**Hand-over after the visit: six-rotor crop-spraying drone**

The customer is a dealer who supplies spraying contractors and growers' co-operatives. They treat small, wet or steep plots where a tractor can't go. The dealer would take about 150 machines a year and sell spares with them. His customers do their own repairs, so a crashed arm must be replaceable without rebuilding the frame.

What they need:

- Carry 10 litres (10 kg) of spray and put it all out within 5 minutes.
- Cover a strip at least 3.5 m wide from 2 m above the crop.
- Take off at no more than 25 kg, the legal limit in their class.
- Hover for 10 minutes with the full load, at about 3.3 kW from a 44.4 V supply.
- Lift at least 1.8 times the full weight, for gusts and pull-ups. The filled tank must stand 2 g.
- Survive a clumsy landing: full weight on one side of the undercarriage at 2 g.
- Pack down by hand, without tools, to fit a trailer locker 3.0 m long, 0.8 m wide and 0.8 m high.
- Show the pilot at 50 m which way the machine faces.

It works in spray mist, dust and sun, stands in mud, and is rinsed with low-pressure water every evening. The liquids are ordinary water-based crop chemicals.

It must take two of the battery packs that they already charge: six cells, 22.2 V, 16 Ah, 80 × 58 × 180 mm and 1.95 kg each. The tank's outlet must be G1/4, to suit their fittings.

Price matters, but it isn't everything: this is a middle-priced working machine, and downtime in the season costs them more than a dear part.

We have our own machining, sheet and tube work and assembly. Outside firms do plastics, rubber, composites, castings, coatings and circuit boards, and we buy from the usual catalogues.

# The design

## What 25 kg means for each part

The limit leaves 15 kg for the machine with packs and an empty tank. Adding up the pieces gives about 14.6 kg. The leads add about 0.3 kg, mostly 7 m at 28 g/m in the arms, so the full machine weighs 24.9 kg. I size for the whole 25 kg, or 245 N.

- **Hover:** 245 / 6 = 41 N a rotor.
- **Full thrust:** 84 N a rotor.
- **Tank at 2 g:** the empty tank weighs about 1 kg, so 11 × 9.81 × 2 = 216 N.
- **Landing on one skid at 2 g:** 490 N over two legs. With the centre of mass some 15 mm ahead of their middle, the front one takes 490 × 150 / 270 = 272 N.
- **Handling:** someone pushes a motor sideways with 70 N. At 566 mm from the fold pivot that is 40 N·m.

## Where tank, nozzles and folded arms go

| Choice | Taken | Rejected, and why |
|---|---|---|
| Tank | Under the frame, between the legs | On top, with the same legs: deck at 612 mm + tank 170 + cap 25 = 807 mm, over the locker's height, and the packs lose their place |
| Nozzles | Boom on the lower leg braces, outer tips 2.66 m apart | Under the motors: they span only 1.3 m of a 3.5 m strip |
| Folding | Four arms swing level, through 60° | Downward: hinges are 560 mm up, and motor plus blade reach 566 + 305 mm, into the ground |
| Arm tubes | Carbon | Aluminium: costs less, but adds 75 mm² × 541 mm × 1.15 g/cm³ = 47 g each, 0.28 kg in all, which would put the full machine over 25 kg |

The two side arms already lie along the boom, so they stay fixed. The other four fold parallel to them, with tubes 87 mm apart, which leaves room for 70 mm motors. The propellers must first be turned along their arms.

## Lift without a gearbox

Propellers of 610 mm leave about 40 mm between neighbouring discs. Each sits directly on an outrunner motor. At 150 rpm/V the motor gives 60 / (2π × 150) = 0.064 N·m/A, so the 2.3 N·m peak takes 36 A from a 60 A controller. The top speed of 5,500 rpm needs 37 V of the 44.4 V, before losses in the windings. A reducer would only add mass and wear.

The shaft runs in two 688 bearings. Both rings are pressed, which takes up play, so they must be ordered in play class MC5. A spacer between the inner rings carries the pressing force past the balls. In flight, a circlip and shim pass the thrust to the lower bearing, which bears on a shoulder in the base.

## Arms that fold but don't work loose

Two 2.5 mm plates stand 40 mm apart, and each arm sits between them in two split clamps. On a folding arm, the inner clamp turns on an 8 mm shoulder screw that bears in both plates. Its nut locks against the shoulder, so tightening it can't bind the hinge. A hand-screwed pin through the outer clamp, 60 mm away, locks the arm. The pivots are upright, so lift doesn't turn the arm against the lock.

The 40 N·m handling load puts 667 N on the pin, 333 N at each plate. The lower plate has the shorter bearing: 333 / (7.9 × 1.2) = 35 MPa. A rubber ring drags in the clamp's bore to keep the pin from unscrewing, which needs a vibration test. The same pin holds the arm folded, in a second pair of holes.

The tube is 25 × 1 mm carbon, ordered at least as stiff along the arm as aluminium, with a bonded aluminium liner at each end. The liners are anodised, because bare aluminium corrodes against wet carbon. The highest tension is at the liner's pin hole, 450 mm from the motor. There 84 N gives 37.8 N·m. Tube and liner together have a section modulus of 849 mm³, so the stress is 45 MPa, or about 135 MPa at the hole's edge. The liner's 6061-T6 yields at about 240 MPa, and carbon tube bears more than that along its fibres. Beyond the liner the tube alone takes 84 × 425 / 435 mm³ = 82 MPa, well within what carbon tube bears.

## Ten litres out in one flight

The tank slopes to a central outlet, and its roof is grooved for the hoops. Six flat-fan tips at 0.48 L/min use 2.88 L/min. A 3 L/min diaphragm pump on rails under the tank feeds them, with 4% in hand. Each nozzle has an anti-drip valve. A sieve in the filler and a strainer before the pump keep dirt from the tips.

## Legs for a bad landing

Two bent hoops of 14 × 1.5 mm tube carry the skids, 400 mm apart. From the skid to the nearest saddle the lever is 115 mm: 272 × 115 / 167 mm³ = 187 MPa, below yield. The skids are 18 × 1.5 mm carbon tube. The whole 490 N midway between the legs gives 490 × 270 / 4 / 296 mm³ = 112 MPa, well within what it bears. Both sums take a level skid. If it all lands on one end, the skid levers 490 × 461 / 270 = 837 N onto the nearer hoop: 837 × 115 / 167 = 576 MPa, far above yield. The skid takes 490 × 191 / 296 = 316 MPa at the leg, which its maker must confirm. The hoops need about 18 × 2.5 mm tube: 837 × 115 / 417 mm³ = 231 MPa. That adds some 0.4 kg, and their seats, saddles and collars must be redrawn to suit before release. Foam sleeves on the skids touch the ground first.

## Power and leads

The packs are in series. Hover draws 3,300 / 44.4 = 74 A through plugs rated at 110 A. Rotor leads run inside the arm tubes, and those in folding arms lie in waves that give the slack for folding. There is no main fuse in the rotors' supply, because if it blew it would stop all six. But a short in a crashed arm could then start a fire, so each arm has its own 50 A fuse, soldered under the power board, which stops only that rotor. The 36 A peak is 72% of its rating, and the arm's plug bears 60 A for a short time. A blown fuse is mended by changing the board through the hatch. The fuse must break the packs' short-circuit current at up to 50.4 V; that is to be tested, and so is a landing on five rotors. The pump and the controls are fused separately.

## Materials and processes at 150 a year

| Pieces | Material | Process | What it asks of the shape |
|---|---|---|---|
| Frame plates, tray, pump plate | 6061, anodised | Laser; lower plate then countersunk | Flat, holes in one direction |
| Deck | Carbon sheet | Water jet, outside; edges rounded for the straps and sealed | Flat, holes in one direction |
| Arm and boom tubes, skids, rails | Carbon tube | Wound, sawn and drilled outside; ends sealed | Straight, even wall |
| Clamps, motor mounts | 6061 | Milled | Corner radii for the cutter |
| Motor bases, collars | 6061 | Turned, then milled | Round body |
| Frame and deck spacers, mast, bells | 7075 | Turned; spacers and bells then milled | Bar sizes |
| Motor shafts | 420 stainless | Turned, hardened, ground | Relief for the wheel |
| Rotor rings | S235 | Turned, painted | Must carry magnetic flux |
| Leg hoops | 6061 tube | Bent | 42 mm bend radius |
| Tank | HDPE | Rotomoulded | Even wall, large radii |
| Neck, cap, outlet, bosses | HDPE | Turned; all but the cap spin-welded | Round weld faces |
| Boom brackets | PA6 | Milled | Blind sockets |
| Nozzle clamps | PA6-GF30 | Injection moulded | 1.5° draft; 900 a year |

Propellers, stators, magnets, controllers, the pump's head and motor, nozzles and most electronics are bought, so the dealer can stock them.

## Building and mending it

Motors and arms are built on the bench. The hoops, braces and skids go under the lower plate, and the top plate closes the frame. The circuit boards go in through its hatches and the arms slide in from outside. The deck, tank, pump and boom follow, and the propellers and packs come last.

To change an arm, lift off the deck and tray, unplug its leads, take out its pins or bolts and draw it out. A thin spanner holds the pivot's nut in the 8 mm gap above the tank. The plates stay together.

## Check against the brief

| Target | Verdict |
|---|---|
| 10 litres | Not shown yet: by estimate the tank holds 10.9 litres, 10.2 of them below the crowns of the roof's grooves. The mould must allow for shrinkage, which is to be tested |
| Empty in 5 min | Met at rated flow: 10 / 2.88 = 3.5 min |
| 3.5 m strip | To be tested; I expect about 4 m |
| 25 kg take-off | Open: 14.6 + 0.3 + 10 = 24.9 kg by estimate, but the stronger hoops add some 0.4 kg. So the frame plates must change as below, which saves about as much, and the machine must then be weighed. Filling only up to 25 kg on the scales would miss the 10 litres |
| 10 min at 3.3 kW | To be tested: 80% of 710 Wh / 3.3 kW = 10.3 min |
| Lift 1.8 × weight | 6 × 84 × cos 6° / 245 = 2.0; thrust to be tested |
| Tank at 2 g | The load's centre lies 25 mm ahead of the screws' middle, so each front screw takes 216 × 67 / 84 / 2 = 86 N; welded bosses to be tested |
| One-skid landing at 2 g | Open: 187 MPa in the hoops for a load straight down on a level skid, but 576 MPa if one end lands first, so they need the thicker tube. Saddles, plate and sideways drag aren't worked out and must be, before the test |
| Folded 3.0 × 0.8 × 0.8 m | Met: 2.68 × 0.66 × 0.71 m |
| Facing seen at 50 m | Red motor mounts at the nose; to be tested |
| Mist, dust, sun, mud, rinsing, crop chemicals | To be tested; the power and pump boards lie open between the plates and need a coating, which isn't in the model yet |
| Arm replaceable | Met, with deck and tray off |
| Packs, G1/4 | Sizes met: two packs of 80 × 58 × 180 mm on the deck, outlet tapped G1/4. The dealer must say whether his packs have QS8 plugs and give 6 × 36 = 216 A |
| Middle price | Not costed; to be priced at 150 a year before release |

With the hoops as drawn, carbon keeps the machine within the limit by estimate. With its tubes and deck in aluminium it would weigh 25.6 kg. Carbon saves 0.28 kg in the arms, 2 × 47 mm² × 1,145 mm × 1.15 g/cm³ = 0.12 kg in the boom and 0.66 kg × 1.15 / 2.70 = 0.28 kg in the deck, skids and rails. The frame plates are still aluminium, because nuts and standoffs are clinched into them. With the stronger hoops they must be carbon too: that saves another 0.90 kg × 1.15 / 2.70 = 0.38 kg, but their nuts, standoffs and holes would have to be worked out anew.

Weak spots that stay open:

- The motors are open for cooling, with only varnish and bearing shields against water. If rinsing harms them, they need sealed bearings and coated stators.
- The outer nozzles lie beyond the rotor discs, so drift there needs watching in the strip test; if it's too much, they must move inward.
- The full machine's centre of mass is an estimated 15 mm ahead of the rotors' middle, which puts 245 × 15 / (4 × 563) = 1.6 N more on each front rotor; check it at the weighing.
- The battery plugs are the only isolator, and no fuse guards the mains up to the power board. How a short there is broken must be worked out, and the dealer asked if he needs a main switch.

design.py (build123d, millimetres) builds the pieces and their assembly, and ends with product, the parts list, where each made piece names the folder of its shop programs. Its other words: bodies: what moves as one, the first standing still; joins: how the copies of a body hold; joints: a tree, each at 0 in the pose drawn; after: joints that move first; holds_by: the pair that keeps a setting, or hand, or load; stops: copies that meet at the end of a range; cables: drawn only; order: each copy with the way it comes from, and how far; show: about six seconds of the product at work; comes_out: pulls right out; in_place: wound, tied or threaded where it sits; yearly: how many are made in a year; spec: the ratings, loads, sizes and flows of such a product; drives: what moves each axis; tools: tool points with their payload; balances: it walks, flies, swims or balances. Part 1 of 3:

FILE: design.py
"""Six-rotor crop sprayer with a 10 litre tank, folding arms and a six-nozzle boom."""
from math import copysign, cos, radians, sin, tan

from build123d import *


UP = (Align.CENTER, Align.CENTER, Align.MIN)
DOWN = (Align.CENTER, Align.CENTER, Align.MAX)
CUT = Mode.SUBTRACT
CLEAR = {3: 3.4, 4: 4.5, 5: 5.5, 6: 6.6}  # clearance holes
CORE = {3: 2.5, 4: 3.3, 5: 4.2}  # tap drills
PITCH = {3: 0.5, 4: 0.7, 5: 0.8, 6: 1}
SUNK_D = 6.72  # countersink for ISO 10642 M3
POINT = 0.3  # length of a drill's point, in diameters


def bolt_circle(d, count, start):
    return [(d / 2 * cos(radians(start + 360 * i / count)), d / 2 * sin(radians(start + 360 * i / count))) for i in range(count)]


# Centre frame
LOWER_Z, FRAME_T, GAP, PLATE_T = 538, 2.5, 40, 2
FLOOR_Z = LOWER_Z + FRAME_T
MID_Z, TOP_Z = FLOOR_Z + GAP / 2, FLOOR_Z + GAP
ROOF_Z = TOP_Z + FRAME_T
PLATE_R, PLATE_FLAT, LOWER_EAR = 160, 56, (182, 316)
SPACER_D, SPACER_FLATS, POST_FLATS, FLATS_L, PILLAR_TAP, SPACER_STUD = 8, 7, 5, 5, 10, 20  # each pillar has a hexagon at its top for a socket
PIN_HOLE, LOCK_HOLE, PIN_CLEAR, BOLT_HOLE, NUT_SEAT = 8, 8.1, 8.3, 6.4, 1
PIN_D, PIN_THREAD, PIN_HEAD, PIN_WASHER = 7.96, 11, (13, 5.5), (6.4, 12, 1.6)  # shoulder screw ISO 7379
PIN_SHOULDER = ROOF_Z - LOWER_Z  # it bears in both plates, and the nut locks against it, so the hinge stays free at any torque
PANEL_W, PANEL_Y, TAB_X, TAB_W, TAB_PLAY = 84, -148, 24, 12, 0.2
DECK_GAP, DECK_W, DECK_TAIL, DECK_NOSE = 26.5, 144, -234, 160
DECK_Z = ROOF_Z + DECK_GAP
DECK_TOP = DECK_Z + PLATE_T
POST_X, POST_D, POST_H, STUD = 92, 6, 72, 8
PLATE_CORNER, KEY_HOLE, PANEL_LEAD, PANEL_HOLE = 6, 12, 7, 8
# windows for lightness and leads: places, then width, length and corner radius
LOWER_WINDOWS = [([(-120, 0), (120, 0)], (36, 44, 8)), ([(0, -78), (0, 78)], (26, 30, 8))]
LOWER_ROUNDS, LOWER_ROUND_D = [(x, y) for x in (-108, 108) for y in (-48, 48)], 22
HATCH_D, TAIL_HATCH, NOSE_WINDOW, NOSE_WINDOW_Y = 116, (52, 40, 1), (76, 38, 8), 127  # the two boards lift out through the hatches
TRAY, TRAY_SLOT, TRAY_SLOT_Y, TRAY_HOLES = (56, 140, 5), (32, 9, 4), -48.5, [(x, y) for x in (-20, 20) for y in (-65, 65)]
TRAY_TOP = ROOF_Z + PLATE_T
DECK_WINDOW, DECK_WINDOW_PITCH, DECK_EAR, PIVOT_ACCESS = (38, 62, 10), (54, 80), 26, 15  # with the packs off, the fold pivots come out through the deck

# Arms; the four diagonal ones swing round to lie along the boom
DIHEDRAL, ARM_LENGTH, TUBE_D, TUBE_WALL = 6, 539, 25, 1
PIVOT_R, LOCK_R, PIN_T, FOLD = 90, 150, 19, 60
ROOT_R = (PIVOT_R + LOCK_R) / 2
FOLDS = {1: -1, 2: 1, 4: -1, 5: 1}  # arm: the way it swings
RED_ARMS, FIXED_ARMS = (1, 2), (0, 3)
CLAMP_T, CLAMP_H, SLIT = 14, 39.8, 1.5
CLAMP_W = 2 * PIN_T + CLAMP_T
CLAMP_DROP = (ROOT_R - PIVOT_R) * tan(radians(DIHEDRAL))
PINCH_Z, PINCH_SEAT, PINCH_BORE, PINCH_TAP, PINCH_DRILL = 14.5, 8, 7.5, 9.5, 12.5
DOG_D, DOG_L, DOG_THREAD, DOG_HOLE = 2.5, 1, 4, 2.55  # a dog-point screw in each clamp sets its place and roll on the tube
DOG_X = (ROOT_R - PIVOT_R) / cos(radians(DIHEDRAL))
TUBE_FROM, TUBE_TO = -38, ARM_LENGTH - 36
LINER_D, LINER_BORE, ROOT_LINER, TIP_LINER, LINER_LEAD = 22.7, 20, 152, 44, 0.6  # they carry the tube's thin wall under the clamps, at the rivets and under the motor mount
LINER_RIVETS = (89, 469)  # under the arm; they end inside the liner's wall, so the bore stays smooth for the leads
RIVET_D, RIVET_L, RIVET_HEAD, RIVET_SEAT, RIVET_WASHER = 3, 4, (5.2, 2), 1.6, 8  # grooved pin ISO 8746
BUSH_BORE = 18.4  # passes an XT60 plug, which is 17.6 across its corners
LOCK_HEAD, LOCK_HEAD_H, LOCK_WAIST, LOCK_WAIST_Z = 14, 14, 8, (2, 9)  # fingertips go under the knurled top
LOCK_D, LOCK_SHANK, LOCK_THREAD = 7.9, 44, 6  # the plain shank bears in the lower plate, and its collar in the top one
LOCK_RING_Z, LOCK_GROOVE_D, LOCK_GROOVE_W = -12, 6.4, 1.4  # an O-ring drags in the clamp's bore, so that the pin can't shake loose
LOCK_LEAD, LOCK_LEAD_ANGLE = 1.5, 20  # lead-in to ISO 3601-2 for the ring, which goes in with silicone grease; tumbling rounds its edges
LOCK_MOUTH = PIN_HOLE + 2 * LOCK_LEAD * tan(radians(LOCK_LEAD_ANGLE))
LOCK_STEP, LOCK_STEP_LEAD = 0.6, 0.4  # pin and holes are this much wider in the top plate, so the ring passes it untouched
LOCK_COLLAR, TOP_LOCK_HOLE, TOP_PIN_CLEAR = LOCK_D + LOCK_STEP, LOCK_HOLE + LOCK_STEP, PIN_CLEAR + LOCK_STEP

# Motor mount, about the point where the motor's axis meets the tube's
MOUNT_FROM, BOX_FROM, MOUNT_TO, MOUNT_W, MOUNT_H, MOUNT_R, MOUNT_SPLIT = -62, -38, 38, 46, 14.5, 8, 0.2
SADDLE_D, EAR_W, EAR_H, EAR_BLEND = 30, 41, 6.5, 5.5  # the slim clamp between arm and box
MOUNT_SCREWS = [(x, y) for x in (-57, -44) for y in (-16.5, 16.5)]
MOUNT_SEAT, MOUNT_CBORE, MOUNT_TAP, MOUNT_DRILL = 6, 6, 9.5, 12
KEY_X, KEY_FIT = -50, 3.05  # a pin in the upper half enters the tube and keeps the motor upright
BAY_FROM, BAY_TO, BAY_W, BAY_H, BAY_R = TUBE_TO - ARM_LENGTH, MOUNT_TO - 2, 42, 12, 6  # room for the speed controller
SADDLE_END = BAY_FROM + 1
LEAD_X, LEAD_SLOT = 25.5, (16, 6.5)
FIN_WINDOW, FIN_X = (56, 28, 6), -5  # the controller's fins stand in the air under the mount, and the bay drains past their low end
ESC_SIZE, ESC_X, ESC_STEP = (66, 38, 16), 1.5, (20, 6)

# Motor: 62 x 15 outrunner, 24 slots and 28 poles
FOOT_PCD, FOOT_TAP, FOOT_DRILL, PILOT_D, PILOT_H = 30, 9.5, 12.5, 20, 1.5
FOOT_SCREWS = bolt_circle(FOOT_PCD, 4, 45)
PILOT_SEAT = PILOT_D + 0.1
BASE_D, BASE_TOP, VENT_W, VENT_ARC, BASE_POCKET_D, BASE_POCKETS = 68, 17, 6, 50, 5.5, bolt_circle(28, 4, 0)
STATOR_D, STATOR_BORE, STATOR_Z, STACK, SLOTS, POLES = 62, 38, 19.5, 15, 24, 28
STATOR_TOP = STATOR_Z + STACK
STATOR_FLAT = 18.2  # turns the stator's leads to their slot
BEARING_BORE, BEARING_RACE, BEARING_D, BEARING_W = 8, 10.6, 16, 5  # ball bearing 688-2Z with radial play MC5 (0.013 to 0.020), since both rings are pressed
BEARING_Z, BEARING_SEAT = (16.5, STATOR_TOP - BEARING_W), BEARING_D - 0.01
SLEEVE_D, SLEEVE_BORE, SLEEVE_NOSE, SLEEVE_LEAD = 13.4, BEARING_BORE + 0.1, 1, 0.3  # spacer between the inner rings; the base's bore centres it until the shaft is in
SLEEVE_Z = BEARING_Z[0] + BEARING_W
SLEEVE_L = BEARING_Z[1] - SLEEVE_Z  # picked to match the base's shoulder within 0.02
RING_D, RING_BORE, RING_Z, RING_TOP, RING_SEAT, MAGNET_BORE, MAGNET_LEDGE = 70, 67, 17.6, 40, 68, 62.8, 65
BELL_Z, BELL_CROWN, SEAT_D, SEAT_Z = 37.5, 41.5, 32, 53
SPOKES, SPOKE_W, WINDOW_IN, WINDOW_OUT, WINDOW_R = 6, 6, 19, 30, 2.5
GRUB_Z, PROP_SCREW, PROP_TAP, PROP_DRILL = 46, 10, 7, 9.5
SHAFT_D, SHAFT_FROM, SHAFT_TO, SHIM_T, CLIP_D, CLIP_GROOVE = 8.005, 14, 59, 0.5, 7.6, 0.9  # k5 for the bearings; groove to DIN 471
SHAFT_HEAD = 10  # it stops the shaft on the bell, carries the thrust and centres the propeller
CLIP_TOP = BEARING_Z[0] - SHIM_T  # the shim is picked to leave 0.05 of end play

# Propeller, carbon, 24 x 8 inch: radius, chord, blade angle, thickness
BLADE = [(0, 24, 0, 3.8), (18, 24, 0, 3.8), (36, 26, 9, 4.4), (64, 42, 16, 4.2), (100, 53, 15, 3.8), (150, 51, 12, 3.2), (200, 43, 10, 2.6), (250, 32, 8, 2), (288, 20, 7, 1.5), (305, 8, 7, 1.1)]
BLADE_EDGE = 0.9  # drawn blunt
CAMBER, HUB_D, HUB_T, HUB_BORE, WASHER_D = 0.035, 30, 4.5, SHAFT_HEAD + 0.1, 28
BLADE_ANGLES = (-4, 16, 13, 7, 25, 2)

# Landing gear
LEG_D, LEG_WALL, LEG_BEND, SPLAY, HOOP_Y = 14, 1.5, 42, 6, 135
SKID_X, SKID_D, SKID_WALL, SKID_L, FOAM_D = 200, 18, 1.5, 652, 30
SEAT_DEPTH = 9
SKID_Z, HOOP_Z = FOAM_D / 2, LOWER_Z - SEAT_DEPTH
COLLAR_D, COLLAR_L, COLLAR_SEAT, COLLAR_CBORE, PLUG_FLANGE, PLUG_L = 29, 26, 11, 10.5, 2, 22
SADDLE_X, SADDLE_T, SADDLE_SCREW, SADDLE_EAR, SADDLE_WALL, SADDLE_GAP = (62, 82), 6, 11.5, 6, 3, 0.25
SEAT_SCREW = 17
SADDLE_REACH, SEAT_REACH = SADDLE_SCREW + 4.5, SEAT_SCREW + 3.5
UPPER_Z, UPPER_D, BRACE_Z, BRACE_D, BRACE_TAP, BRACE_DRILL, SEAT_H = 418, 8, 205, 10, 12, 16, 2.5

# Boom
BOOM_D, BOOM_WALL, BOOM_RISE, BOOM_FROM, BOOM_TO, BOOM_BOLT = 16, 1, 2.5, 13, 1158, 30
NOZZLE_FIRST, NOZZLE_PITCH = 206, 470
RAIL_D, RAIL_WALL, RAIL_Y, RAIL_END, RAIL_BOLT = 12, 2, 35, 6, 16
BRACKET_T, BRACKET_BAR, BRACKET_IN, BRACKET_OUT, BRACKET_PRONG, BRACKET_NOSE, BRACKET_R = 24, 18, 24, 42, 20, 24, 4
RAIL_SOCKET, BOOM_SOCKET = BRACKET_IN - RAIL_END + 1, BRACKET_OUT + 2 - BOOM_FROM
FIT = 0.1  # play of a tube in its socket
NOZZLE_W, NOZZLE_SCREW, NOZZLE_EAR, TEE_DROP, TEE_HALF, VALVE_DROP, CAP_DROP, TIP_DROP = 18, 14.5, 3, 19, 32, 42, 57, 74
NOZZLE_GAP, MOULD_DRAFT = 0.5, 1.5
TIP_THREAD, TIP_PITCH, TIP_FLANGE = 17.46, 1.588, 15  # 11/16-16 UN, whose 15.7 core passes the flange of a standard tip
HOSE_D, HOSE_BORE, SUCTION_D, SUCTION_BORE, PUSH_IN, COIL_Z = 8, 6, 12, 8, 14, 408

# Tank: its faces lie TANK_R outside a core of rectangles (z, half width, tail, nose)
TANK_CORE = [(385, 10, -10, 10), (444, 70, -144, 192), (488, 95, -194, 242), (505, 95, -194, 242)]  # 10 litres stand below the grooves, with a litre of air above
TANK_R, TANK_WALL, GROOVE_R, GROOVE_DEPTH, GROOVE_ARCH, GROOVE_BLEND = 25, 3, 28, 9.5, 420, 8  # the hoops' grooves are arched, so air passes under their crowns
BEAD_R, BEAD_DEPTH = 14, 5  # two more stiffen the roof and clear the pivots' nuts
TANK_TOP, TANK_LOW = TANK_CORE[-1][0] + TANK_R, TANK_CORE[0][0] - TANK_R
BOSS_TOP_D, BOSS_RIM, BOSS_PILOT, INSERT_HOLE, INSERT_L = 18, 2, 12, 6, 7
BOSS_D, BOSS_H, BOSSES = 24, LOWER_Z - TANK_TOP, [(x, y) for x in (-80, 80) for y in (-42, 42)]
NECK_Y, NECK_FLANGE, NECK_THREAD, NECK_PITCH, NECK_BORE, NECK_H = 203, 72, 64, 2, 54, 20
NECK_PILOT, OUTLET_PILOT, PILOT_PLAY = 58, 18, 0.4  # the pilots of the spin-welded fittings stand in holes in the wall
NECK_FOOT, NECK_RELIEF, NECK_ROOT, CAP_RELIEF_D, CAP_EDGE, VENT_D, GASKET_D = 4, 4, NECK_THREAD - 2.8, NECK_THREAD + 0.6, 1.5, 6, NECK_THREAD - 0.5
SIEVE_LEDGE, SIEVE_DEPTH = 50, 35
PORT_D, PORT_PITCH, PORT_DRILL = 13.157, 1.337, 11.8  # G1/4, for the pipe fittings
CAP_D, CAP_H, CAP_DEPTH, GASKET_T, OUTLET_D, OUTLET_H = 74, 17, 13.5, 1.5, 24, 10

# Pump
PUMP_X, PUMP_PLATE, PUMP_BOLTS, PUMP_FEET = -8, (-36, 64), (-28, 56), 17
PUMP_WINDOW_X, PUMP_WINDOW, HEAD_R = 42, (30, 46, 8), 8
PUMP_PLATE_Z = BRACE_Z + RAIL_D / 2
PUMP_Z = PUMP_PLATE_Z + PLATE_T
HEAD_W, HEAD_H, PORT_Z, PORT_X, PORT_Y, CAM_ROOM, FOOT_DEPTH = 50, 34, 16, 72, 32, 34, 9.5
ADAPTER_D, ADAPTER_T, ADAPTER_PILOT, ADAPTER_PCD, ADAPTER_BORE, ADAPTER_SEAT = 52, 8, 2, 45, 13.1, 4
ADAPTER_SCREWS = bolt_circle(ADAPTER_PCD, 4, 45)
CAN_D, CAN_L, CAN_SCREW, CAN_SHAFT, CAN_FLAT, BOOT_H = 36, 57, 12.5, 3.175, 1.2, 11  # motor size 555; its ball bearings take the diaphragm's thrust
CAM_BORE = 3.2  # slips over the shaft: the flat drives it, and the diaphragm holds its floor against the tip
SWITCH_X, SWITCH_Z, SWITCH_SIZE = 48, 20, (42, 28, 22)

# Batteries and electronics
PACK_SIZE, PACK_X, PACK_Y, PAD_T, STRAPS, STRAP_W, STRAP_T = (80, 180, 58), 42, 32, 2, (-24, 102), 20, 1
PLUG_X, PLUG_Y, PLUG_SIZE, PLUG_SCREW, PLUG_PIN, PLUG_FLANGE_T, PLUG_TOP, PLUG_DROP = 25, 142, (28, 14), 11, 7, 6, 28, 10
MAST_Y, MAST_D, MAST_H, MAST_TAP, MAST_DRILL, PUCK_SEAT = -104, 6, 73, 8, 10, 30
AERIAL_AT, WHIP_AT, AERIAL_HOLE, PUCK_LEAD_AT, GROMMET_HOLE = (45, -226), (0, 150), 6.4, (12, MAST_Y + 14), 14
GROMMET_BORE = 12  # passes an XT30, two-way JST VH or receiver plug; the pump's lead goes through by its spade ends
DISPLAY_SIZE, DISPLAY_Z, DISPLAY_SCREW = (50, 14, 28), 563, 20
DAMPER, DAMPER_WINDOW, DAMPER_T = (46, 76, 5), (22, 48, 5), 3
CONVERTER_AT, MODULE_AT, RECEIVER_AT, MODEM_AT, SENSOR_AT, RISERS = (0, 88), (71, 0), (-46, -100), (46, -100), (9, 102), [(-44, 58), (44, 58)]
CONVERTER_SIZE, MODULE_SIZE, RADIO_SIZE, CONTROLLER_SIZE = (60, 32, 18), (22, 40, 12), (26, 44, 12), (50, 82, 15.5)
CLINCH = {3: (4.2, 6.3, 1.5), 6: (8.7, 11, 4)}  # self-clinching nuts: hole, body, height
STANDOFF_H, STANDOFF_HOLE, BOARD_HOLE = 10, 4.2, 3.2
BOARD_Z = LOWER_Z + STANDOFF_H
POWER_R, POWER_T, OUTLET_R, MAINS_AT, MAINS_HOLE, AUX_AT = 48, 2, 32, (9, 15), 5.5, (6, -17)
POWER_TOP = BOARD_Z + POWER_T
TERMINAL_D, TERMINAL_H, TERMINAL_TAP, LUG_T, LUG_D, LUG_L = 10, 10, 8.5, 1.2, 8, 20
MAINS_Z = POWER_TOP + TERMINAL_H + LUG_D / 2 + 0.1
SENSOR_EYE = MAINS_Z - FLOOR_Z
OUTLET_PIN, OUTLET_HOLE = 3.6, 2.7  # XT60PW
FUSE_SIZE, FUSE_R = (5, 11, 4), 41  # under the board, one beside each outlet's pins
POWER_HOLES = bolt_circle(94, 6, 30)
RELAY_SIZE, RELAY_Y, RELAY_T, RELAY_HOLES = (50, 38), -122, 1.6, [(x, y) for x in (-20.5, 20.5) for y in (-14.5, 14.5)]
SUPPLY_IN, PUMP_OUT, SIGNAL_IN, PUMP_LEAD_AT = (11, 13), (-20, 4.5), (-8, 13.5), (-34, -116)


def leg_x(z):
    return SKID_X - (z - SKID_Z) * tan(radians(SPLAY))


def on_arm(k, r, t):
    """The place in plan that lies r along arm k and t to its left."""
    a = radians(60 * k)
    return r * cos(a) - t * sin(a), r * sin(a) + t * cos(a)


BRACE_X = leg_x(BRACE_Z)
PIVOTS = {k: on_arm(k, PIVOT_R, PIN_T * way) for k, way in FOLDS.items()}
LOCKS = {k: on_arm(k, LOCK_R, PIN_T * way) for k, way in FOLDS.items()}
ARM_BOLTS = [on_arm(k, r, t) for k in FIXED_ARMS for r in (PIVOT_R, LOCK_R) for t in (-PIN_T, PIN_T)]
FOLDED_LOCKS = [(x + copysign(LOCK_R - PIVOT_R, x), y) for x, y in PIVOTS.values()]
ARM_NUTS = [*ARM_BOLTS, *LOCKS.values()]
OPEN_STOPS = [on_arm(k, LOCK_R, -way * (CLAMP_W + SPACER_D) / 2) for k, way in FOLDS.items()]
POST_Y = PIVOTS[1][1] + PIN_T - (TUBE_D + SPACER_D) / 2
FOLD_STOPS = [(POST_X, POST_Y), (-POST_X, POST_Y), (-POST_X, -POST_Y), (POST_X, -POST_Y)]
SADDLES = [(s * x, y) for y in (-HOOP_Y, HOOP_Y) for s in (-1, 1) for x in SADDLE_X]
SADDLE_HOLES, SEAT_HOLES = ([(x, y + side * d) for x, y in SADDLES for side in (-1, 1)] for d in (SADDLE_SCREW, SEAT_SCREW))
STANDOFFS = POWER_HOLES + [(x, RELAY_Y + y) for x, y in RELAY_HOLES]
PLUG_HOLES = [(x, PLUG_Y + d) for x in (-PLUG_X, PLUG_X) for d in (-PLUG_SCREW, PLUG_SCREW)]


def section(points):
    """Half a section of a round piece, from (radius, z) points."""
    with BuildSketch(Plane.XZ) as half:
        Polygon(*points, align=None)
    return half.sketch


def turned(points):
    with BuildPart() as part:
        revolve(section(points), Axis.Z)
    return part.part


def drill(at, along, *steps):
    """Cuts a blind hole from a point: steps of (diameter, depth), the last with the drill's point."""
    points, top = [(0, 0)], 0
    for d, depth in steps:
        points += [(d / 2, top), (d / 2, depth)]
        top = depth
    add(Plane(at, z_dir=along) * turned(points + [(0, depth + POINT * d)]), mode=CUT)


def tap(at, along, m, depth, drilled):
    drill(at, along, (m, depth), (CORE[m], drilled))


def rod(at, along, d, length, mode=Mode.ADD):
    with Locations(Plane(at, z_dir=along)):
        Cylinder(d / 2, length, align=UP, mode=mode)


def tube(d, wall, length, holes=()):
    """A sawn tube along X from 0; holes are (x, diameter, direction)."""
    with BuildPart() as part:
        with BuildSketch(Plane.YZ):
            Circle(d / 2)
            Circle(d / 2 - wall, mode=CUT)
        extrude(amount=length)
        for x, size, along in holes:
            rod(Vector(x, 0, 0) - Vector(along) * d, along, size, 2 * d, CUT)
    return part.part


# ---------------------------------------------------------------- centre frame
def frame_outline():
    with BuildSketch() as outline:
        Polygon(*(on_arm(k, PLATE_R, s * PLATE_FLAT / 2) for k in range(6) for s in (-1, 1)), align=None)
        fillet(outline.vertices(), PLATE_CORNER)
    return outline.sketch


def make_lower_plate():
    with BuildPart() as part:
        with BuildSketch():
            add(frame_outline())
            RectangleRounded(*LOWER_EAR, 5)
            for places, size in LOWER_WINDOWS:
                with Locations(*places):
                    RectangleRounded(*size, mode=CUT)
            with Locations(*LOWER_ROUNDS):
                Circle(LOWER_ROUND_D / 2, mode=CUT)
            with Locations((-TAB_X, PANEL_Y), (TAB_X, PANEL_Y)):
                Rectangle(TAB_W + TAB_PLAY, PLATE_T + TAB_PLAY, mode=CUT)
        extrude(amount=FRAME_T)
        for places, d in ((OPEN_STOPS + FOLD_STOPS, CLEAR[4]), (BOSSES, CLEAR[5]), (PIVOTS.values(), PIN_HOLE), (LOCKS.values(), LOCK_HOLE), (FOLDED_LOCKS, PIN_CLEAR), (ARM_BOLTS, CLINCH[6][0]),
                          (STANDOFFS, STANDOFF_HOLE), ([PUMP_LEAD_AT], GROMMET_HOLE)):
            with Locations(*places):
                Hole(d / 2)
        for x, y in LOCKS.values():
            drill((x, y, 0), (0, 0, 1), (CLINCH[6][0], NUT_SEAT))
        with Locations(*((x, y, FRAME_T) for x, y in SEAT_HOLES)):
            CounterSinkHole(CLEAR[3] / 2, SUNK_D / 2, counter_sink_angle=90)
    return part.part


def make_top_plate():
    with BuildPart() as part:
        with BuildSketch():
            add(frame_outline())
            Circle(HATCH_D / 2, mode=CUT)
            for y, size in ((NOSE_WINDOW_Y, NOSE_WINDOW), (RELAY_Y, TAIL_HATCH)):
                with Locations((0, y)):
                    RectangleRounded(*size, mode=CUT)
            with Locations(*BOSSES):
                Circle(KEY_HOLE / 2, mode=CUT)  # a key reaches the tank's screws
            with Locations((-TAB_X, PANEL_Y), (TAB_X, PANEL_Y)):
                Rectangle(TAB_W + TAB_PLAY, PLATE_T + TAB_PLAY, mode=CUT)
        extrude(amount=FRAME_T)
        for places, d in ((TRAY_HOLES, CLINCH[3][0]), (OPEN_STOPS + FOLD_STOPS, CLEAR[4]), (RISERS, GROMMET_HOLE), (ARM_BOLTS, BOLT_HOLE), (PIVOTS.values(), PIN_HOLE), (LOCKS.values(), TOP_LOCK_HOLE), (FOLDED_LOCKS, TOP_PIN_CLEAR)):
            with Locations(*places):
                Hole(d / 2)
    return part.part


def make_controller_tray():
    """Bridges the centre hatch."""
    with BuildPart() as part:
        with BuildSketch():
            RectangleRounded(*TRAY)
            RectangleRounded(*DAMPER_WINDOW, mode=CUT)
            with Locations((0, TRAY_SLOT_Y)):
                RectangleRounded(*TRAY_SLOT, mode=CUT)
        extrude(amount=PLATE_T)
        with Locations(*TRAY_HOLES):
            Hole(CLEAR[3] / 2)
    return part.part


def make_tail_panel():
    """Flat in XY, with Y upward from the middle between the plates."""
    with BuildPart() as part:
        with BuildSketch():
            Rectangle(PANEL_W, GAP - TAB_PLAY)
            with Locations((-TAB_X, 0), (TAB_X, 0)):
                Rectangle(TAB_W, GAP + 2 * FRAME_T)
        extrude(amount=PLATE_T)
        with Locations((-DISPLAY_SCREW, DISPLAY_Z - MID_Z), (DISPLAY_SCREW, DISPLAY_Z - MID_Z)):
            Hole(CLEAR[3] / 2)
        with Locations((0, DISPLAY_Z - MID_Z + PANEL_LEAD)):
            Hole(PANEL_HOLE / 2)
    return part.part


def make_deck():
    with BuildPart() as part:
        with BuildSketch():
            with Locations((0, (DECK_TAIL + DECK_NOSE) / 2)):
                RectangleRounded(DECK_W, DECK_NOSE - DECK_TAIL, PLATE_CORNER)
            with Locations((0, -POST_Y), (0, POST_Y)):
                SlotCenterToCenter(2 * POST_X, DECK_EAR)
            with Locations(*((0, y) for y in STRAPS)):
                RectangleRounded(2 * PACK_X + PACK_SIZE[0], STRAP_W + 4, 2)  # the straps go round these
            with Locations((0, PACK_Y)), GridLocations(*DECK_WINDOW_PITCH, 2, 2):
                RectangleRounded(*DECK_WINDOW, mode=CUT)
            with Locations((-PLUG_X, PLUG_Y), (PLUG_X, PLUG_Y)):
                RectangleRounded(PLUG_SIZE[0] + 0.6, PLUG_SIZE[1] + 0.6, 3, mode=CUT)
        extrude(amount=PLATE_T)
        for places, d in ((OPEN_STOPS + FOLD_STOPS, CLEAR[4]), (PLUG_HOLES + [(0, MAST_Y)], CLEAR[3]), ([AERIAL_AT, WHIP_AT], AERIAL_HOLE), ([PUCK_LEAD_AT], GROMMET_HOLE), (PIVOTS.values(), PIVOT_ACCESS)):
            with Locations(*places):
                Hole(d / 2)
    return part.part


def pillar(d, length, m=4, depth=PILLAR_TAP):
    """A round bar, drilled through and tapped at both ends."""
    return [(m / 2, 0), (d / 2 - 0.3, 0), (d / 2, 0.3), (d / 2, length - 0.3), (d / 2 - 0.3, length), (m / 2, length), (m / 2, length - depth), (CORE[m] / 2, length - depth), (CORE[m] / 2, depth), (m / 2, depth)]


def stud(m, length, z=0):
    """A threaded end that points down from z, with its relief."""
    root = m / 2 - 0.7 * PITCH[m]
    return [(0, z - length), (root, z - length), (m / 2, z - length + m / 2 - root), (m / 2, z - 1.5), (root, z - 1.5), (root, z)]


def hexagon(flats):
    with BuildSketch() as outline:
        RegularPolygon(flats / 2, 6, major_radius=False)
    return outline.sketch


def with_hexagon(points, top, flats):
    with BuildPart() as part:
        revolve(section(points), Axis.Z)
        with BuildSketch(Plane.XY.offset(top)):
            Circle(flats)
            add(hexagon(flats), mode=CUT)
        extrude(amount=-FLATS_L, mode=CUT)
    return part.part


def make_frame_spacer():
    return with_hexagon(pillar(SPACER_D, GAP), GAP, SPACER_FLATS)


def make_deck_spacer():
    return with_hexagon(pillar(SPACER_D, DECK_GAP), DECK_GAP, SPACER_FLATS)


def make_post():
    r = POST_D / 2
    return with_hexagon(stud(4, STUD) + [(r, 0), (r, POST_H - 1), (r - 1, POST_H), (0, POST_H)], POST_H, POST_FLATS)


def make_lock_pin():
    r, head, a, b = LOCK_D / 2, LOCK_HEAD / 2, LOCK_RING_Z - LOCK_GROOVE_W / 2, LOCK_RING_Z + LOCK_GROOVE_W / 2
    groove = [(r, a), (LOCK_GROOVE_D / 2, a), (LOCK_GROOVE_D / 2, b), (r, b)]
    collar = [(r, -FRAME_T - LOCK_STEP_LEAD), (LOCK_COLLAR / 2, -FRAME_T), (LOCK_COLLAR / 2, 0)]
    waist = [(head, LOCK_WAIST_Z[0]), *((LOCK_WAIST / 2, z) for z in LOCK_WAIST_Z), (head, LOCK_WAIST_Z[1])]
    return turned(stud(6, LOCK_THREAD, -LOCK_SHANK) + [(r - 0.3, -LOCK_SHANK), (r, 0.3 - LOCK_SHANK), *groove, *collar, (head, 0), *waist, (head, LOCK_HEAD_H - 0.6), (head - 0.6, LOCK_HEAD_H), (0, LOCK_HEAD_H)])


def make_mast():
    with BuildPart() as part:
        Cylinder(MAST_D / 2, MAST_H, align=UP)
        chamfer(part.edges().filter_by(GeomType.CIRCLE), 0.3)
        for z, way in ((0, 1), (MAST_H, -1)):
            tap((0, 0, z), (0, 0, way), 3, MAST_TAP, MAST_DRILL)
    return part.part


def make_puck_seat():
    with BuildPart() as part:
        Cylinder(PUCK_SEAT / 2, FRAME_T, align=UP)
        with Locations((0, 0, FRAME_T)):
            CounterSinkHole(CLEAR[3] / 2, SUNK_D / 2, counter_sink_angle=90)
    return part.part


def make_battery_pad():
    with BuildPart() as part:
        with BuildSketch():
            RectangleRounded(DECK_W, PACK_SIZE[1] - 4, PLATE_CORNER)
            with GridLocations(*DECK_WINDOW_PITCH, 2, 2):
                RectangleRounded(*DECK_WINDOW, mode=CUT)
            with Locations(*((x, y - PACK_Y) for x, y in PIVOTS.values() if y > 0)):
                Circle(PIVOT_ACCESS / 2, mode=CUT)
        extrude(amount=PAD_T)
    return part.part


def make_damping_pad():
    with BuildPart() as part:
        with BuildSketch():
            RectangleRounded(*DAMPER)
            RectangleRounded(*DAMPER_WINDOW, mode=CUT)
        extrude(amount=DAMPER_T)
    return part.part


# ---------------------------------------------------------------- arms
def clamp_outline():
    with BuildSketch() as outline:
        SlotCenterToCenter(2 * PIN_T, CLAMP_T, rotation=90)
    return outline.sketch


DOG = Pos(0, 0, -CLAMP_DROP) * Rot(180, DIHEDRAL, 0)  # on the tube's axis in a clamp, with Z toward the dog screw


def root_clamp(height, pin_hole):
    """As the inner clamp; turned over, it is the outer one. The pinch screw comes from +Y."""
    with BuildPart() as part:
        extrude(clamp_outline(), height / 2, both=True)
        with Locations((0, -PIN_T), (0, PIN_T)):
            Hole(pin_hole / 2)
        with Locations(Pos(0, 0, -CLAMP_DROP) * Rot(0, 90 - DIHEDRAL, 0)):
            Cylinder(TUBE_D / 2, 2 * CLAMP_T, mode=CUT)
        Box(CLAMP_T, SLIT, height, align=UP, mode=CUT)
        rod((0, PINCH_SEAT, PINCH_Z), (0, 1, 0), PINCH_BORE, CLAMP_W / 2, CUT)
        rod((0, 0, PINCH_Z), (0, 1, 0), CLEAR[4], PINCH_SEAT, CUT)
        tap((0, 0, PINCH_Z), (0, -1, 0), 4, PINCH_TAP, PINCH_DRILL)
        with Locations(DOG):
            Cylinder(2, height / 2, align=UP, mode=CUT)
    return part.part


def make_root_clamp():
    """For a folding arm whose pins are at -Y: the key reaches the pinch screw from the other side."""
    with BuildPart() as part:
        add(root_clamp(CLAMP_H, PIN_HOLE))
        with Locations((0, -PIN_T, -CLAMP_H / 2)):
            Cone(LOCK_MOUTH / 2, PIN_HOLE / 2, LOCK_LEAD, align=UP, mode=CUT)  # uppermost on the outer clamp, where the lock pin enters
    return part.part


def make_mirrored_clamp():
    with BuildPart() as part:
        mirror(make_root_clamp(), Plane.XZ)
    return part.part


def make_side_clamp():
    """For a fixed arm: as high as the gap, so that the bolts draw both plates tight on it."""
    return root_clamp(GAP, BOLT_HOLE)


# through one wall: place along the arm, diameter, and 1 for the top or -1 for the underside
ARM_HOLES = [(-DOG_X, DOG_HOLE, -1), (DOG_X, DOG_HOLE, 1), *((x, RIVET_D, -1) for x in LINER_RIVETS), (ARM_LENGTH + KEY_X, KEY_FIT, 1)]
ROOT_LINER_HOLES = [(LINER_RIVETS[0] - TUBE_FROM, RIVET_D, -1)]
TIP_LINER_HOLES = [(x - TUBE_TO + TIP_LINER, d, side) for x, d, side in ((LINER_RIVETS[1], RIVET_D, -1), (ARM_LENGTH + KEY_X, CLEAR[3], 1))]


def make_arm_tube():
    with BuildPart() as part:
        add(tube(TUBE_D, TUBE_WALL, TUBE_TO - TUBE_FROM))
        for x, d, side in ARM_HOLES:
            rod((x - TUBE_FROM, 0, 0), (0, 0, side), d, TUBE_D, CUT)
    return part.part


def liner(length, holes):
    """Along Z, with the arm's top toward -X."""
    r, bore = LINER_D / 2, LINER_BORE / 2
    with BuildPart() as part:
        revolve(section([(bore, LINER_LEAD), (bore + LINER_LEAD, 0), (r - 0.4, 0), (r, 0.4), (r, length - 0.4), (r - 0.4, length), (bore + LINER_LEAD, length), (bore, length - LINER_LEAD)]), Axis.Z)
        for z, d, side in holes:
            rod((0, 0, z), (-side, 0, 0), d, LINER_D, CUT)
    return part.part


def make_root_liner():
    return liner(ROOT_LINER, ROOT_LINER_HOLES)


def make_tip_liner():
    return liner(TIP_LINER, TIP_LINER_HOLES)


def mount_outline():
    with BuildSketch() as outline:
        with Locations(((MOUNT_FROM + MOUNT_TO) / 2, 0)):
            Rectangle(MOUNT_TO - MOUNT_FROM, MOUNT_W)
        fillet(outline.vertices().group_by(Axis.X)[-1], MOUNT_R)
    return outline.sketch


def clamp_profile():
    """The mount's clamp, seen along the arm."""
    with BuildSketch(Plane.YZ.offset(MOUNT_FROM)) as outline:
        Circle(SADDLE_D / 2)
        Rectangle(EAR_W, 2 * EAR_H)
        fillet([v for v in outline.vertices() if abs(v.X) < SADDLE_D / 2 and abs(v.Y) > 1], EAR_BLEND)
    return outline.sketch


def fin_outline():
    with BuildSketch() as outline, Locations((FIN_X, 0)):
        RectangleRounded(*FIN_WINDOW)
    return outline.sketch


def bay_outline():
    with BuildSketch() as outline:
        with Locations(((BAY_FROM + BAY_TO) / 2, 0)):
            RectangleRounded(BAY_TO - BAY_FROM, BAY_W, BAY_R)
    return outline.sketch


def lead_outline():
    with BuildSketch() as outline, Locations((LEAD_X, 0)):
        SlotOverall(*LEAD_SLOT, rotation=90)
    return outline.sketch


def mount_half():
    """Half of the split housing, above the tube's axis: a clamp for the tube and a bay beyond its end."""
    with BuildPart() as part:
        extrude(clamp_profile(), BOX_FROM - MOUNT_FROM, dir=(1, 0, 0))
        with Locations((BOX_FROM, 0, 0)):
            Box(MOUNT_TO - BOX_FROM, MOUNT_W, MOUNT_H, align=(Align.MIN, Align.CENTER, Align.MIN))
        extrude(Plane.XY.offset(MOUNT_SPLIT) * mount_outline(), MOUNT_H - MOUNT_SPLIT, mode=Mode.INTERSECT)
        extrude(bay_outline(), BAY_H, mode=CUT)
        rod((SADDLE_END, 0, 0), (-1, 0, 0), TUBE_D, MOUNT_TO, CUT)
    return part.part


def make_mount_top():
    with BuildPart() as part:
        add(mount_half())
        Hole(PILOT_SEAT / 2)
        with Locations(*FOOT_SCREWS):
            Hole(CLEAR[4] / 2)
        with Locations((KEY_X, 0)):
            Hole(RIVET_D / 2)
        extrude(lead_outline(), MOUNT_H, mode=CUT)
        for x, y in MOUNT_SCREWS:
            tap((x, y, 0), (0, 0, 1), 3, MOUNT_TAP, MOUNT_DRILL)
    return part.part


def make_mount_bottom():
    """Built like the top, and fitted upside down."""
    with BuildPart() as part:
        add(mount_half())
        with Locations(*((x, y, MOUNT_H) for x, y in MOUNT_SCREWS)):
            CounterBoreHole(CLEAR[3] / 2, MOUNT_CBORE / 2, MOUNT_H - MOUNT_SEAT)
        extrude(fin_outline(), MOUNT_H, mode=CUT)
    return part.part


# ---------------------------------------------------------------- motors and propellers
BASE_OUTSIDE = [(PILOT_D / 2 - 0.3, MOUNT_H - PILOT_H), (PILOT_D / 2, MOUNT_H - PILOT_H + 0.3), (PILOT_D / 2, MOUNT_H), (BASE_D / 2 - 0.5, MOUNT_H), (BASE_D / 2, MOUNT_H + 0.5), (BASE_D / 2, BASE_TOP),
                (STATOR_BORE / 2 + 1.5, BASE_TOP), (STATOR_BORE / 2 + 1.5, STATOR_Z), (STATOR_BORE / 2 - 0.02, STATOR_Z), (STATOR_BORE / 2 - 0.02, STATOR_TOP - 0.5), (STATOR_BORE / 2 - 0.52, STATOR_TOP)]
BASE_INSIDE = [(BEARING_D / 2 + 0.3, STATOR_TOP), (BEARING_SEAT / 2, STATOR_TOP - 0.3), (BEARING_SEAT / 2, BEARING_Z[1]), (BEARING_D / 2 - 1, BEARING_Z[1]), (BEARING_D / 2 - 1, BEARING_Z[0] + BEARING_W),
               (BEARING_SEAT / 2, BEARING_Z[0] + BEARING_W), (BEARING_SEAT / 2, MOUNT_H - PILOT_H + 0.3), (BEARING_D / 2 + 0.3, MOUNT_H - PILOT_H)]


def vent_outlines():
    with BuildSketch() as vents:
        for a in range(0, 360, 90):
            SlotArc(Edge.make_circle(LEAD_X, start_angle=a - VENT_ARC / 2, end_angle=a + VENT_ARC / 2), VENT_W)
    return vents.sketch


def make_motor_base():
    with BuildPart() as part:
        revolve(section(BASE_OUTSIDE + BASE_INSIDE), Axis.Z)
        extrude(vent_outlines(), BASE_TOP, mode=CUT)
        with Locations((STATOR_FLAT, 0, STATOR_Z)):
            Box(STATOR_BORE, STATOR_BORE, STACK, align=(Align.MIN, Align.CENTER, Align.MIN), mode=CUT)
        with Locations(*BASE_POCKETS):
            Hole(BASE_POCKET_D / 2, 2 * STATOR_TOP)
        for x, y in FOOT_SCREWS:
            tap((x, y, MOUNT_H), (0, 0, 1), 4, FOOT_TAP, FOOT_DRILL)
    return part.part


SHAFT_SEAT, BELL_D, HUB_NOSE = SHAFT_D - 0.03, RING_SEAT - 0.04, BEARING_RACE - 0.2  # the shaft is pressed in, and the ring bonded on
BELL_BELOW = [(HUB_NOSE / 2, STATOR_TOP), (HUB_NOSE / 2, BELL_Z), (BELL_D / 2 - 0.3, BELL_Z), (BELL_D / 2, BELL_Z + 0.3), (BELL_D / 2, RING_TOP)]
BELL_ABOVE = [(SEAT_D / 2 - 0.5, SEAT_Z), (SEAT_D / 2, SEAT_Z - 0.5), (SEAT_D / 2, BELL_CROWN), (BELL_D / 2, RING_TOP)]
BELL_MOUTH = [(SHAFT_SEAT / 2 + 0.3, SEAT_Z), (SHAFT_SEAT / 2, SEAT_Z - 0.3 / tan(radians(30)))]


def window_outlines():
    with BuildSketch() as windows:
        Circle(WINDOW_OUT)
        Circle(WINDOW_IN, mode=CUT)
        with PolarLocations(WINDOW_OUT, SPOKES):
            Rectangle(WINDOW_OUT, SPOKE_W, mode=CUT)
        fillet(windows.vertices(), WINDOW_R)
    return windows.sketch


def make_bell():
    with BuildPart() as part:
        revolve(section([(SHAFT_SEAT / 2, STATOR_TOP), *BELL_BELOW, *BELL_ABOVE[-2::-1], *BELL_MOUTH]), Axis.Z)
        extrude(window_outlines(), BELL_CROWN, mode=CUT)
        for x in (-PROP_SCREW, PROP_SCREW):
            tap((x, 0, SEAT_Z), (0, 0, -1), 3, PROP_TAP, PROP_DRILL)
        rod((0, 0, GRUB_Z), (0, 1, 0), 3, SEAT_D, CUT)
    return part.part


RING_INSIDE = [(RING_SEAT / 2 + 0.2, RING_TOP), (RING_SEAT / 2, RING_TOP - 0.3), (RING_SEAT / 2, BELL_Z), (RING_BORE / 2, BELL_Z), (RING_BORE / 2, STATOR_Z), (MAGNET_LEDGE / 2, STATOR_Z), (MAGNET_LEDGE / 2, RING_Z)]


def make_rotor_ring():
    return turned(RING_INSIDE + [(RING_D / 2, RING_Z), (RING_D / 2, RING_TOP)])


SHAFT_GROOVES = [(CLIP_D, CLIP_TOP - CLIP_GROOVE, CLIP_TOP), (7, GRUB_Z - 1.6, GRUB_Z + 1.6), (CLIP_D, SEAT_Z - 1.5, SEAT_Z)]  # circlip, set screw and the wheel's relief


def make_motor_shaft():
    r, head = SHAFT_D / 2, SHAFT_HEAD / 2
    grooves = [p for d, a, b in SHAFT_GROOVES for p in ((r, a), (d / 2, a), (d / 2, b), (r, b))]
    return turned([(0, SHAFT_FROM), (r - 0.4, SHAFT_FROM), (r, SHAFT_FROM + 0.4), *grooves[:-1], (head, SEAT_Z), (head, SHAFT_TO - 0.4), (head - 0.4, SHAFT_TO), (0, SHAFT_TO)])


def make_bearing_spacer():
    """Backs the upper inner ring while the shaft is pressed in. Its noses touch the inner rings only."""
    with BuildPart() as part:
        Cylinder(HUB_NOSE / 2, SLEEVE_L, align=UP)
        with Locations((0, 0, SLEEVE_NOSE)):
            Cylinder(SLEEVE_D / 2, SLEEVE_L - 2 * SLEEVE_NOSE, align=UP)
        Hole(SLEEVE_BORE / 2)
        chamfer(part.edges().filter_by(GeomType.CIRCLE).group_by(SortBy.RADIUS)[0], SLEEVE_LEAD)
    return part.part


def make_stator_core():
    """A bonded stack of 0.2 mm laminations, drawn solid"""
    with BuildPart() as part:
        with BuildSketch(Plane.XY.offset(STATOR_Z)):
            Circle(STATOR_D / 2)
            Circle(STATOR_BORE / 2 + 2.5, mode=CUT)
            with PolarLocations(0, SLOTS, 180 / SLOTS):
                Polygon((21, -1.2), (30, -2.3), (30, -0.8), (32, -0.8), (32, 0.8), (30, 0.8), (30, 2.3), (21, 1.2), align=None, mode=CUT)
            Circle(STATOR_BORE / 2 + 2.6)
            Circle(STATOR_BORE / 2, mode=CUT)
            with Locations((STATOR_FLAT + 0.05, 0)):
                Rectangle(1.5, 12, align=(Align.MIN, Align.CENTER))
        extrude(amount=STACK)
    return part.part


def make_stator_winding():
    with BuildPart() as part:
        with Locations((0, 0, STATOR_Z + STACK / 2)), PolarLocations(25.8, SLOTS):
            Box(7.6, 5.4, STACK + 4)
            Box(7.6, 3.4, STACK, mode=CUT)
        revolve(section([(21, STATOR_Z - 2), (22.5, STATOR_Z - 2), (22.5, STATOR_Z - 0.5), (21, STATOR_Z - 0.5)]), Axis.Z)  # links between the coils
    return part.part


def make_magnet_ring():
    """28 single magnets in the cage that spaces them, drawn as one ring"""
    with BuildPart() as part:
        with BuildSketch(Plane.XY.offset(STATOR_Z)):
            Circle(RING_BORE / 2 - 0.03)
            Circle(MAGNET_BORE / 2, mode=CUT)
            with PolarLocations(MAGNET_BORE / 2, POLES):
                Rectangle(3.2, 1.2, mode=CUT)
        extrude(amount=STACK)
    return part.part


def blade_stations(count=18):
    """(x, chord, angle, thickness) at even steps from tip to tip; the two blades slope opposite ways."""
    half, tip = [], BLADE[-1][0]
    for i in range(count + 1):
        r = tip * i / count
        a, b = next((a, b) for a, b in zip(BLADE, BLADE[1:]) if r <= b[0])
        half.append([u + (v - u) * (r - a[0]) / (b[0] - a[0]) for u, v in zip(a, b)])
    return [(-r, c, -angle, t) for r, c, angle, t in half[:0:-1]] + half


def camber_line(y, chord, angle):
    return HUB_T / 2 + y * tan(radians(angle)) + CAMBER * chord * min(abs(angle) / 10, 1) * (0.5 - (2 * y / chord) ** 2)

def blade_section(x, chord, angle, thickness):
    """Thickest a third of the chord behind the leading edge, which is the higher one."""
    lead = max(-1, min(angle / 7, 1))
    spots = [-cos(radians(22.5 * i)) for i in range(9)]
    swell = [BLADE_EDGE + (thickness - BLADE_EDGE) * (1 - u * u) ** 0.75 * (1 + 0.4 * lead * u) for u in spots]
    back, face = ([(x, u * chord / 2, camber_line(u * chord / 2, chord, angle) + side * t / 2) for u, t in zip(spots, swell)] for side in (1, -1))
    with BuildLine() as outline:
        add(Edge.make_spline([Vector(p) for p in back], parameters=spots))
        Line(back[-1], face[-1])
        add(Edge.make_spline([Vector(p) for p in face], parameters=spots))
        Line(face[0], back[0])
    return Face(outline.wire())


def propeller(hand):
    """hand 1 turns anticlockwise from above."""
    with BuildPart() as part:
        loft([blade_section(x, chord, hand * angle, t) if hand > 0 else blade_section(x, chord, angle, t).mirror(Plane.XZ) for x, chord, angle, t in blade_stations()])
        Cone(HUB_D / 2, HUB_D / 2 - 0.1, HUB_T, align=UP)
        Hole(HUB_BORE / 2)
        with Locations((-PROP_SCREW, 0), (PROP_SCREW, 0)):
            Hole(CLEAR[3] / 2)
    return part.part


def make_propeller_ccw():
    return propeller(1)


def make_propeller_cw():
    return propeller(-1)


def make_propeller_washer():
    with BuildPart() as part:
        Cylinder(WASHER_D / 2, PLATE_T, align=UP)
        Hole(HUB_BORE / 2 + 0.1)
        with Locations((-PROP_SCREW, 0), (PROP_SCREW, 0)):
            Hole(CLEAR[3] / 2)
    return part.part


# ---------------------------------------------------------------- landing gear
LEG_END = COLLAR_SEAT + PLUG_FLANGE  # from the skid's axis
LEG_FOOT = (SKID_X - LEG_END * sin(radians(SPLAY)), SKID_Z + LEG_END * cos(radians(SPLAY)))


def make_leg_hoop():
    (x, z), corner = LEG_FOOT, leg_x(HOOP_Z)
    with BuildPart() as part:
        with BuildLine(Plane.XZ) as path:
            FilletPolyline((-x, z), (-corner, HOOP_Z), (corner, HOOP_Z), (x, z), radius=LEG_BEND)
        with BuildSketch(Plane((-x, 0, z), z_dir=(sin(radians(SPLAY)), 0, cos(radians(SPLAY))))):
            Circle(LEG_D / 2)
            Circle(LEG_D / 2 - LEG_WALL, mode=CUT)
        sweep(path=path.line)
        for height in (BRACE_Z, UPPER_Z):
            for side in (-1, 1):
                rod((side * leg_x(height), -LEG_D, height), (0, 1, 0), CLEAR[4], 2 * LEG_D, CUT)
    return part.part


def saddle_outline(d, gap, wall, reach, ear):
    """A strap over a tube of diameter d, with its ears standing from gap to gap + ear above the tube's axis."""
    with BuildSketch() as outline:
        with Locations((0, gap + ear / 2)):
            Rectangle(2 * reach, ear)
        Circle(d / 2 + wall)
        split(bisect_by=Plane.XZ.offset(-gap), keep=Keep.BOTTOM)
        fillet([v for v in outline.vertices() if v.Y > gap + 0.1], 2)
        Circle(d / 2, mode=CUT)
    return outline.sketch


def make_leg_saddle():
    with BuildPart() as part:
        extrude(saddle_outline(LEG_D, SADDLE_GAP, SADDLE_WALL, SADDLE_REACH, SADDLE_EAR), SADDLE_T)
        for x in (-SADDLE_SCREW, SADDLE_SCREW):
            rod((x, 0, SADDLE_T / 2), (0, 1, 0), CLEAR[3], LEG_D, CUT)
    return part.part


def make_leg_seat():
    """The other half of the saddle, between hoop and plate."""
    with BuildPart() as part:
        with BuildSketch():
            with Locations((0, -SADDLE_GAP)):
                Rectangle(2 * SEAT_REACH, SEAT_DEPTH - SADDLE_GAP, align=(Align.CENTER, Align.MAX))
            Circle(LEG_D / 2, mode=CUT)
        extrude(amount=SADDLE_T)
        for x in (-SEAT_SCREW, -SADDLE_SCREW, SADDLE_SCREW, SEAT_SCREW):
            rod((x, 0, SADDLE_T / 2), (0, -1, 0), 3, LEG_D, CUT)
    return part.part


def brace(d):
    """A rod along X from leg to leg, coped to both."""
    with BuildPart() as part:
        rod((-HOOP_Y, 0, 0), (1, 0, 0), d, 2 * HOOP_Y)
        with Locations((-HOOP_Y, 0), (HOOP_Y, 0)):
            Hole(LEG_D / 2)
        for side in (-1, 1):
            tap((side * HOOP_Y, 0, 0), (-side, 0, 0), 4, LEG_D / 2 + BRACE_TAP, LEG_D / 2 + BRACE_DRILL)
    return part.part


def make_upper_brace():
    return brace(UPPER_D)


PLUMB = Vector(0, -sin(radians(SPLAY)), cos(radians(SPLAY)))  # upright, as a brace between the splayed legs sees it


def make_lower_brace():
    with BuildPart() as part:
        add(brace(BRACE_D))
        rod(Vector(RAIL_Y / 2, 0, 0) - PLUMB * BRACE_D, PLUMB, CLEAR[3], 2 * BRACE_D, CUT)
    return part.part


def make_skid():
    return tube(SKID_D, SKID_WALL, SKID_L, [(SKID_L / 2 + y, CLEAR[5], (0, 0, 1)) for y in (-HOOP_Y, HOOP_Y)])


MIDDLE_FOAM, END_FOAM = 2 * HOOP_Y - COLLAR_L, (SKID_L - COLLAR_L) / 2 - HOOP_Y


def make_middle_sleeve():
    return tube(FOAM_D, (FOAM_D - SKID_D) / 2, MIDDLE_FOAM)


def make_end_sleeve():
    return tube(FOAM_D, (FOAM_D - SKID_D) / 2, END_FOAM)


def make_skid_collar():
    """Along Z; the leg comes in from +X."""
    with BuildPart() as part:
        Cylinder(COLLAR_D / 2, COLLAR_L)
        Hole((SKID_D + FIT) / 2)
        rod((COLLAR_SEAT, 0, 0), (1, 0, 0), LEG_D + FIT, COLLAR_D, CUT)
        rod((-COLLAR_SEAT, 0, 0), (-1, 0, 0), COLLAR_CBORE, COLLAR_D, CUT)
        rod((-COLLAR_D, 0, 0), (1, 0, 0), CLEAR[5], 2 * COLLAR_D, CUT)
    return part.part


PLUG_D = LEG_D - 2 * LEG_WALL - 0.3  # room for the glue and for the scatter of a drawn bore


def make_leg_plug():
    r = PLUG_D / 2
    return turned([(2.5, 0), (LEG_D / 2, 0), (LEG_D / 2, PLUG_FLANGE), (r, PLUG_FLANGE), (r, PLUG_L - 0.6), (r - 0.6, PLUG_L), (2.5, PLUG_L)])


# ---------------------------------------------------------------- boom, tank and pump
def bracket_outline():
    with BuildSketch() as outline:
        Rectangle(BRACKET_BAR, 2 * RAIL_Y + BRACKET_PRONG)
        with Locations((0, -RAIL_Y), (0, RAIL_Y)):
            Rectangle(BRACKET_IN, BRACKET_PRONG, align=(Align.MAX, Align.CENTER))
        Rectangle(BRACKET_OUT, BRACKET_NOSE, align=(Align.MIN, Align.CENTER))
        fillet(outline.vertices(), BRACKET_R)
    return outline.sketch


BOOM_WAY = Vector(cos(radians(BOOM_RISE)), 0, sin(radians(BOOM_RISE)))
BRACKET_BOLTS = [(-RAIL_BOLT, -RAIL_Y), (-RAIL_BOLT, RAIL_Y), (0, RAIL_Y / 2)]


def make_boom_bracket():
    """About the brace's axis, with X outward."""
    with BuildPart() as part:
        extrude(bracket_outline(), BRACKET_T / 2, both=True)
        rod((0, -2 * RAIL_Y, 0), (0, 1, 0), BRACE_D + FIT, 4 * RAIL_Y, CUT)
        for y in (-RAIL_Y, RAIL_Y):
            drill((-BRACKET_IN, y, 0), (1, 0, 0), (RAIL_D + FIT, RAIL_SOCKET))
        drill(BOOM_WAY * (BRACKET_OUT + 1), -BOOM_WAY, (BOOM_D + FIT, BOOM_SOCKET))
        rod(BOOM_WAY * BOOM_BOLT - Vector(0, BRACKET_NOSE, 0), (0, 1, 0), CLEAR[4], 2 * BRACKET_NOSE, CUT)
        with Locations(*BRACKET_BOLTS):
            Hole(CLEAR[3] / 2)
    return part.part


RAIL_HALF = BRACE_X - RAIL_END
RAIL_HOLES = (RAIL_BOLT - BRACE_X, *PUMP_BOLTS, BRACE_X - RAIL_BOLT)


def make_rail():
    return tube(RAIL_D, RAIL_WALL, 2 * RAIL_HALF, [(RAIL_HALF + x, CLEAR[3], (0, 0, 1)) for x in RAIL_HOLES])


def make_boom_half():
    return tube(BOOM_D, BOOM_WALL, BOOM_TO - BOOM_FROM, [(BOOM_BOLT - BOOM_FROM, CLEAR[4], (0, 1, 0))])


def make_nozzle_clamp():
    with BuildPart() as part:
        extrude(saddle_outline(BOOM_D, NOZZLE_GAP, NOZZLE_EAR - 0.4, NOZZLE_SCREW + 8, NOZZLE_EAR), NOZZLE_W)
        with BuildSketch(Plane((0, NOZZLE_GAP, NOZZLE_W / 2), x_dir=(1, 0, 0), z_dir=(0, 1, 0))):
            RectangleRounded(2 * NOZZLE_SCREW + 9, NOZZLE_W, 3)
        extrude(amount=BOOM_D, taper=MOULD_DRAFT, mode=Mode.INTERSECT)
        for x in (-NOZZLE_SCREW, NOZZLE_SCREW):
            rod((x, 0, NOZZLE_W / 2), (0, 1, 0), CLEAR[3], BOOM_D, CUT)
    return part.part


def tank_body(inset):
    with BuildPart() as part:
        with BuildSketch(Plane.XZ):
            Polygon(*((half, z) for z, half, _, _ in TANK_CORE), *((-half, z) for z, half, _, _ in TANK_CORE[::-1]), align=None)
        extrude(amount=SKID_L / 2, both=True)
        with BuildSketch(Plane.YZ):
            Polygon(*((nose, z) for z, _, _, nose in TANK_CORE), *((tail, z) for z, _, tail, _ in TANK_CORE[::-1]), align=None)
        extrude(amount=SKID_X, both=True, mode=Mode.INTERSECT)
        offset(amount=TANK_R - inset, kind=Kind.ARC)
        with Locations(*(Pos(0, y, TANK_TOP - GROOVE_DEPTH - GROOVE_ARCH) * Rot(90, 0, 0) for y in (-HOOP_Y, HOOP_Y))):
            Torus(GROOVE_ARCH + GROOVE_R, GROOVE_R + inset, mode=CUT)  # the hoops lie here
        for side in (-1, 1):
            rod((-SKID_X, side * PIVOTS[1][1], TANK_TOP - BEAD_DEPTH + BEAD_R), (1, 0, 0), 2 * (BEAD_R + inset), 2 * SKID_X, CUT)
        beads = [f for f in part.faces().filter_by(GeomType.CYLINDER) if f.radius and abs(f.radius - BEAD_R - inset) < 0.01]
        fillet([e for f in [*part.faces().filter_by(GeomType.TORUS), *beads] for e in f.edges()], GROOVE_BLEND - inset)
    return part.part


def make_tank():
    with BuildPart() as part:
        add(tank_body(0))
        add(tank_body(TANK_WALL), mode=CUT)
        rod((0, NECK_Y, TANK_TOP), (0, 0, -1), NECK_PILOT, 2 * TANK_WALL, CUT)
        rod((0, 0, TANK_LOW), (0, 0, 1), OUTLET_PILOT, 2 * TANK_WALL, CUT)
        for x, y in BOSSES:
            rod((x, y, TANK_TOP), (0, 0, -1), BOSS_PILOT, 2 * TANK_WALL, CUT)
    return part.part


def make_tank_boss():
    pilot = (BOSS_PILOT - PILOT_PLAY) / 2
    with BuildPart() as part:
        revolve(section([(0, -TANK_WALL), (pilot, -TANK_WALL), (pilot, 0), (BOSS_D / 2, 0), (BOSS_D / 2, BOSS_RIM), (BOSS_TOP_D / 2, BOSS_H), (0, BOSS_H)]), Axis.Z)
        drill((0, 0, BOSS_H), (0, 0, -1), (INSERT_HOLE, INSERT_L + 0.5))
    return part.part
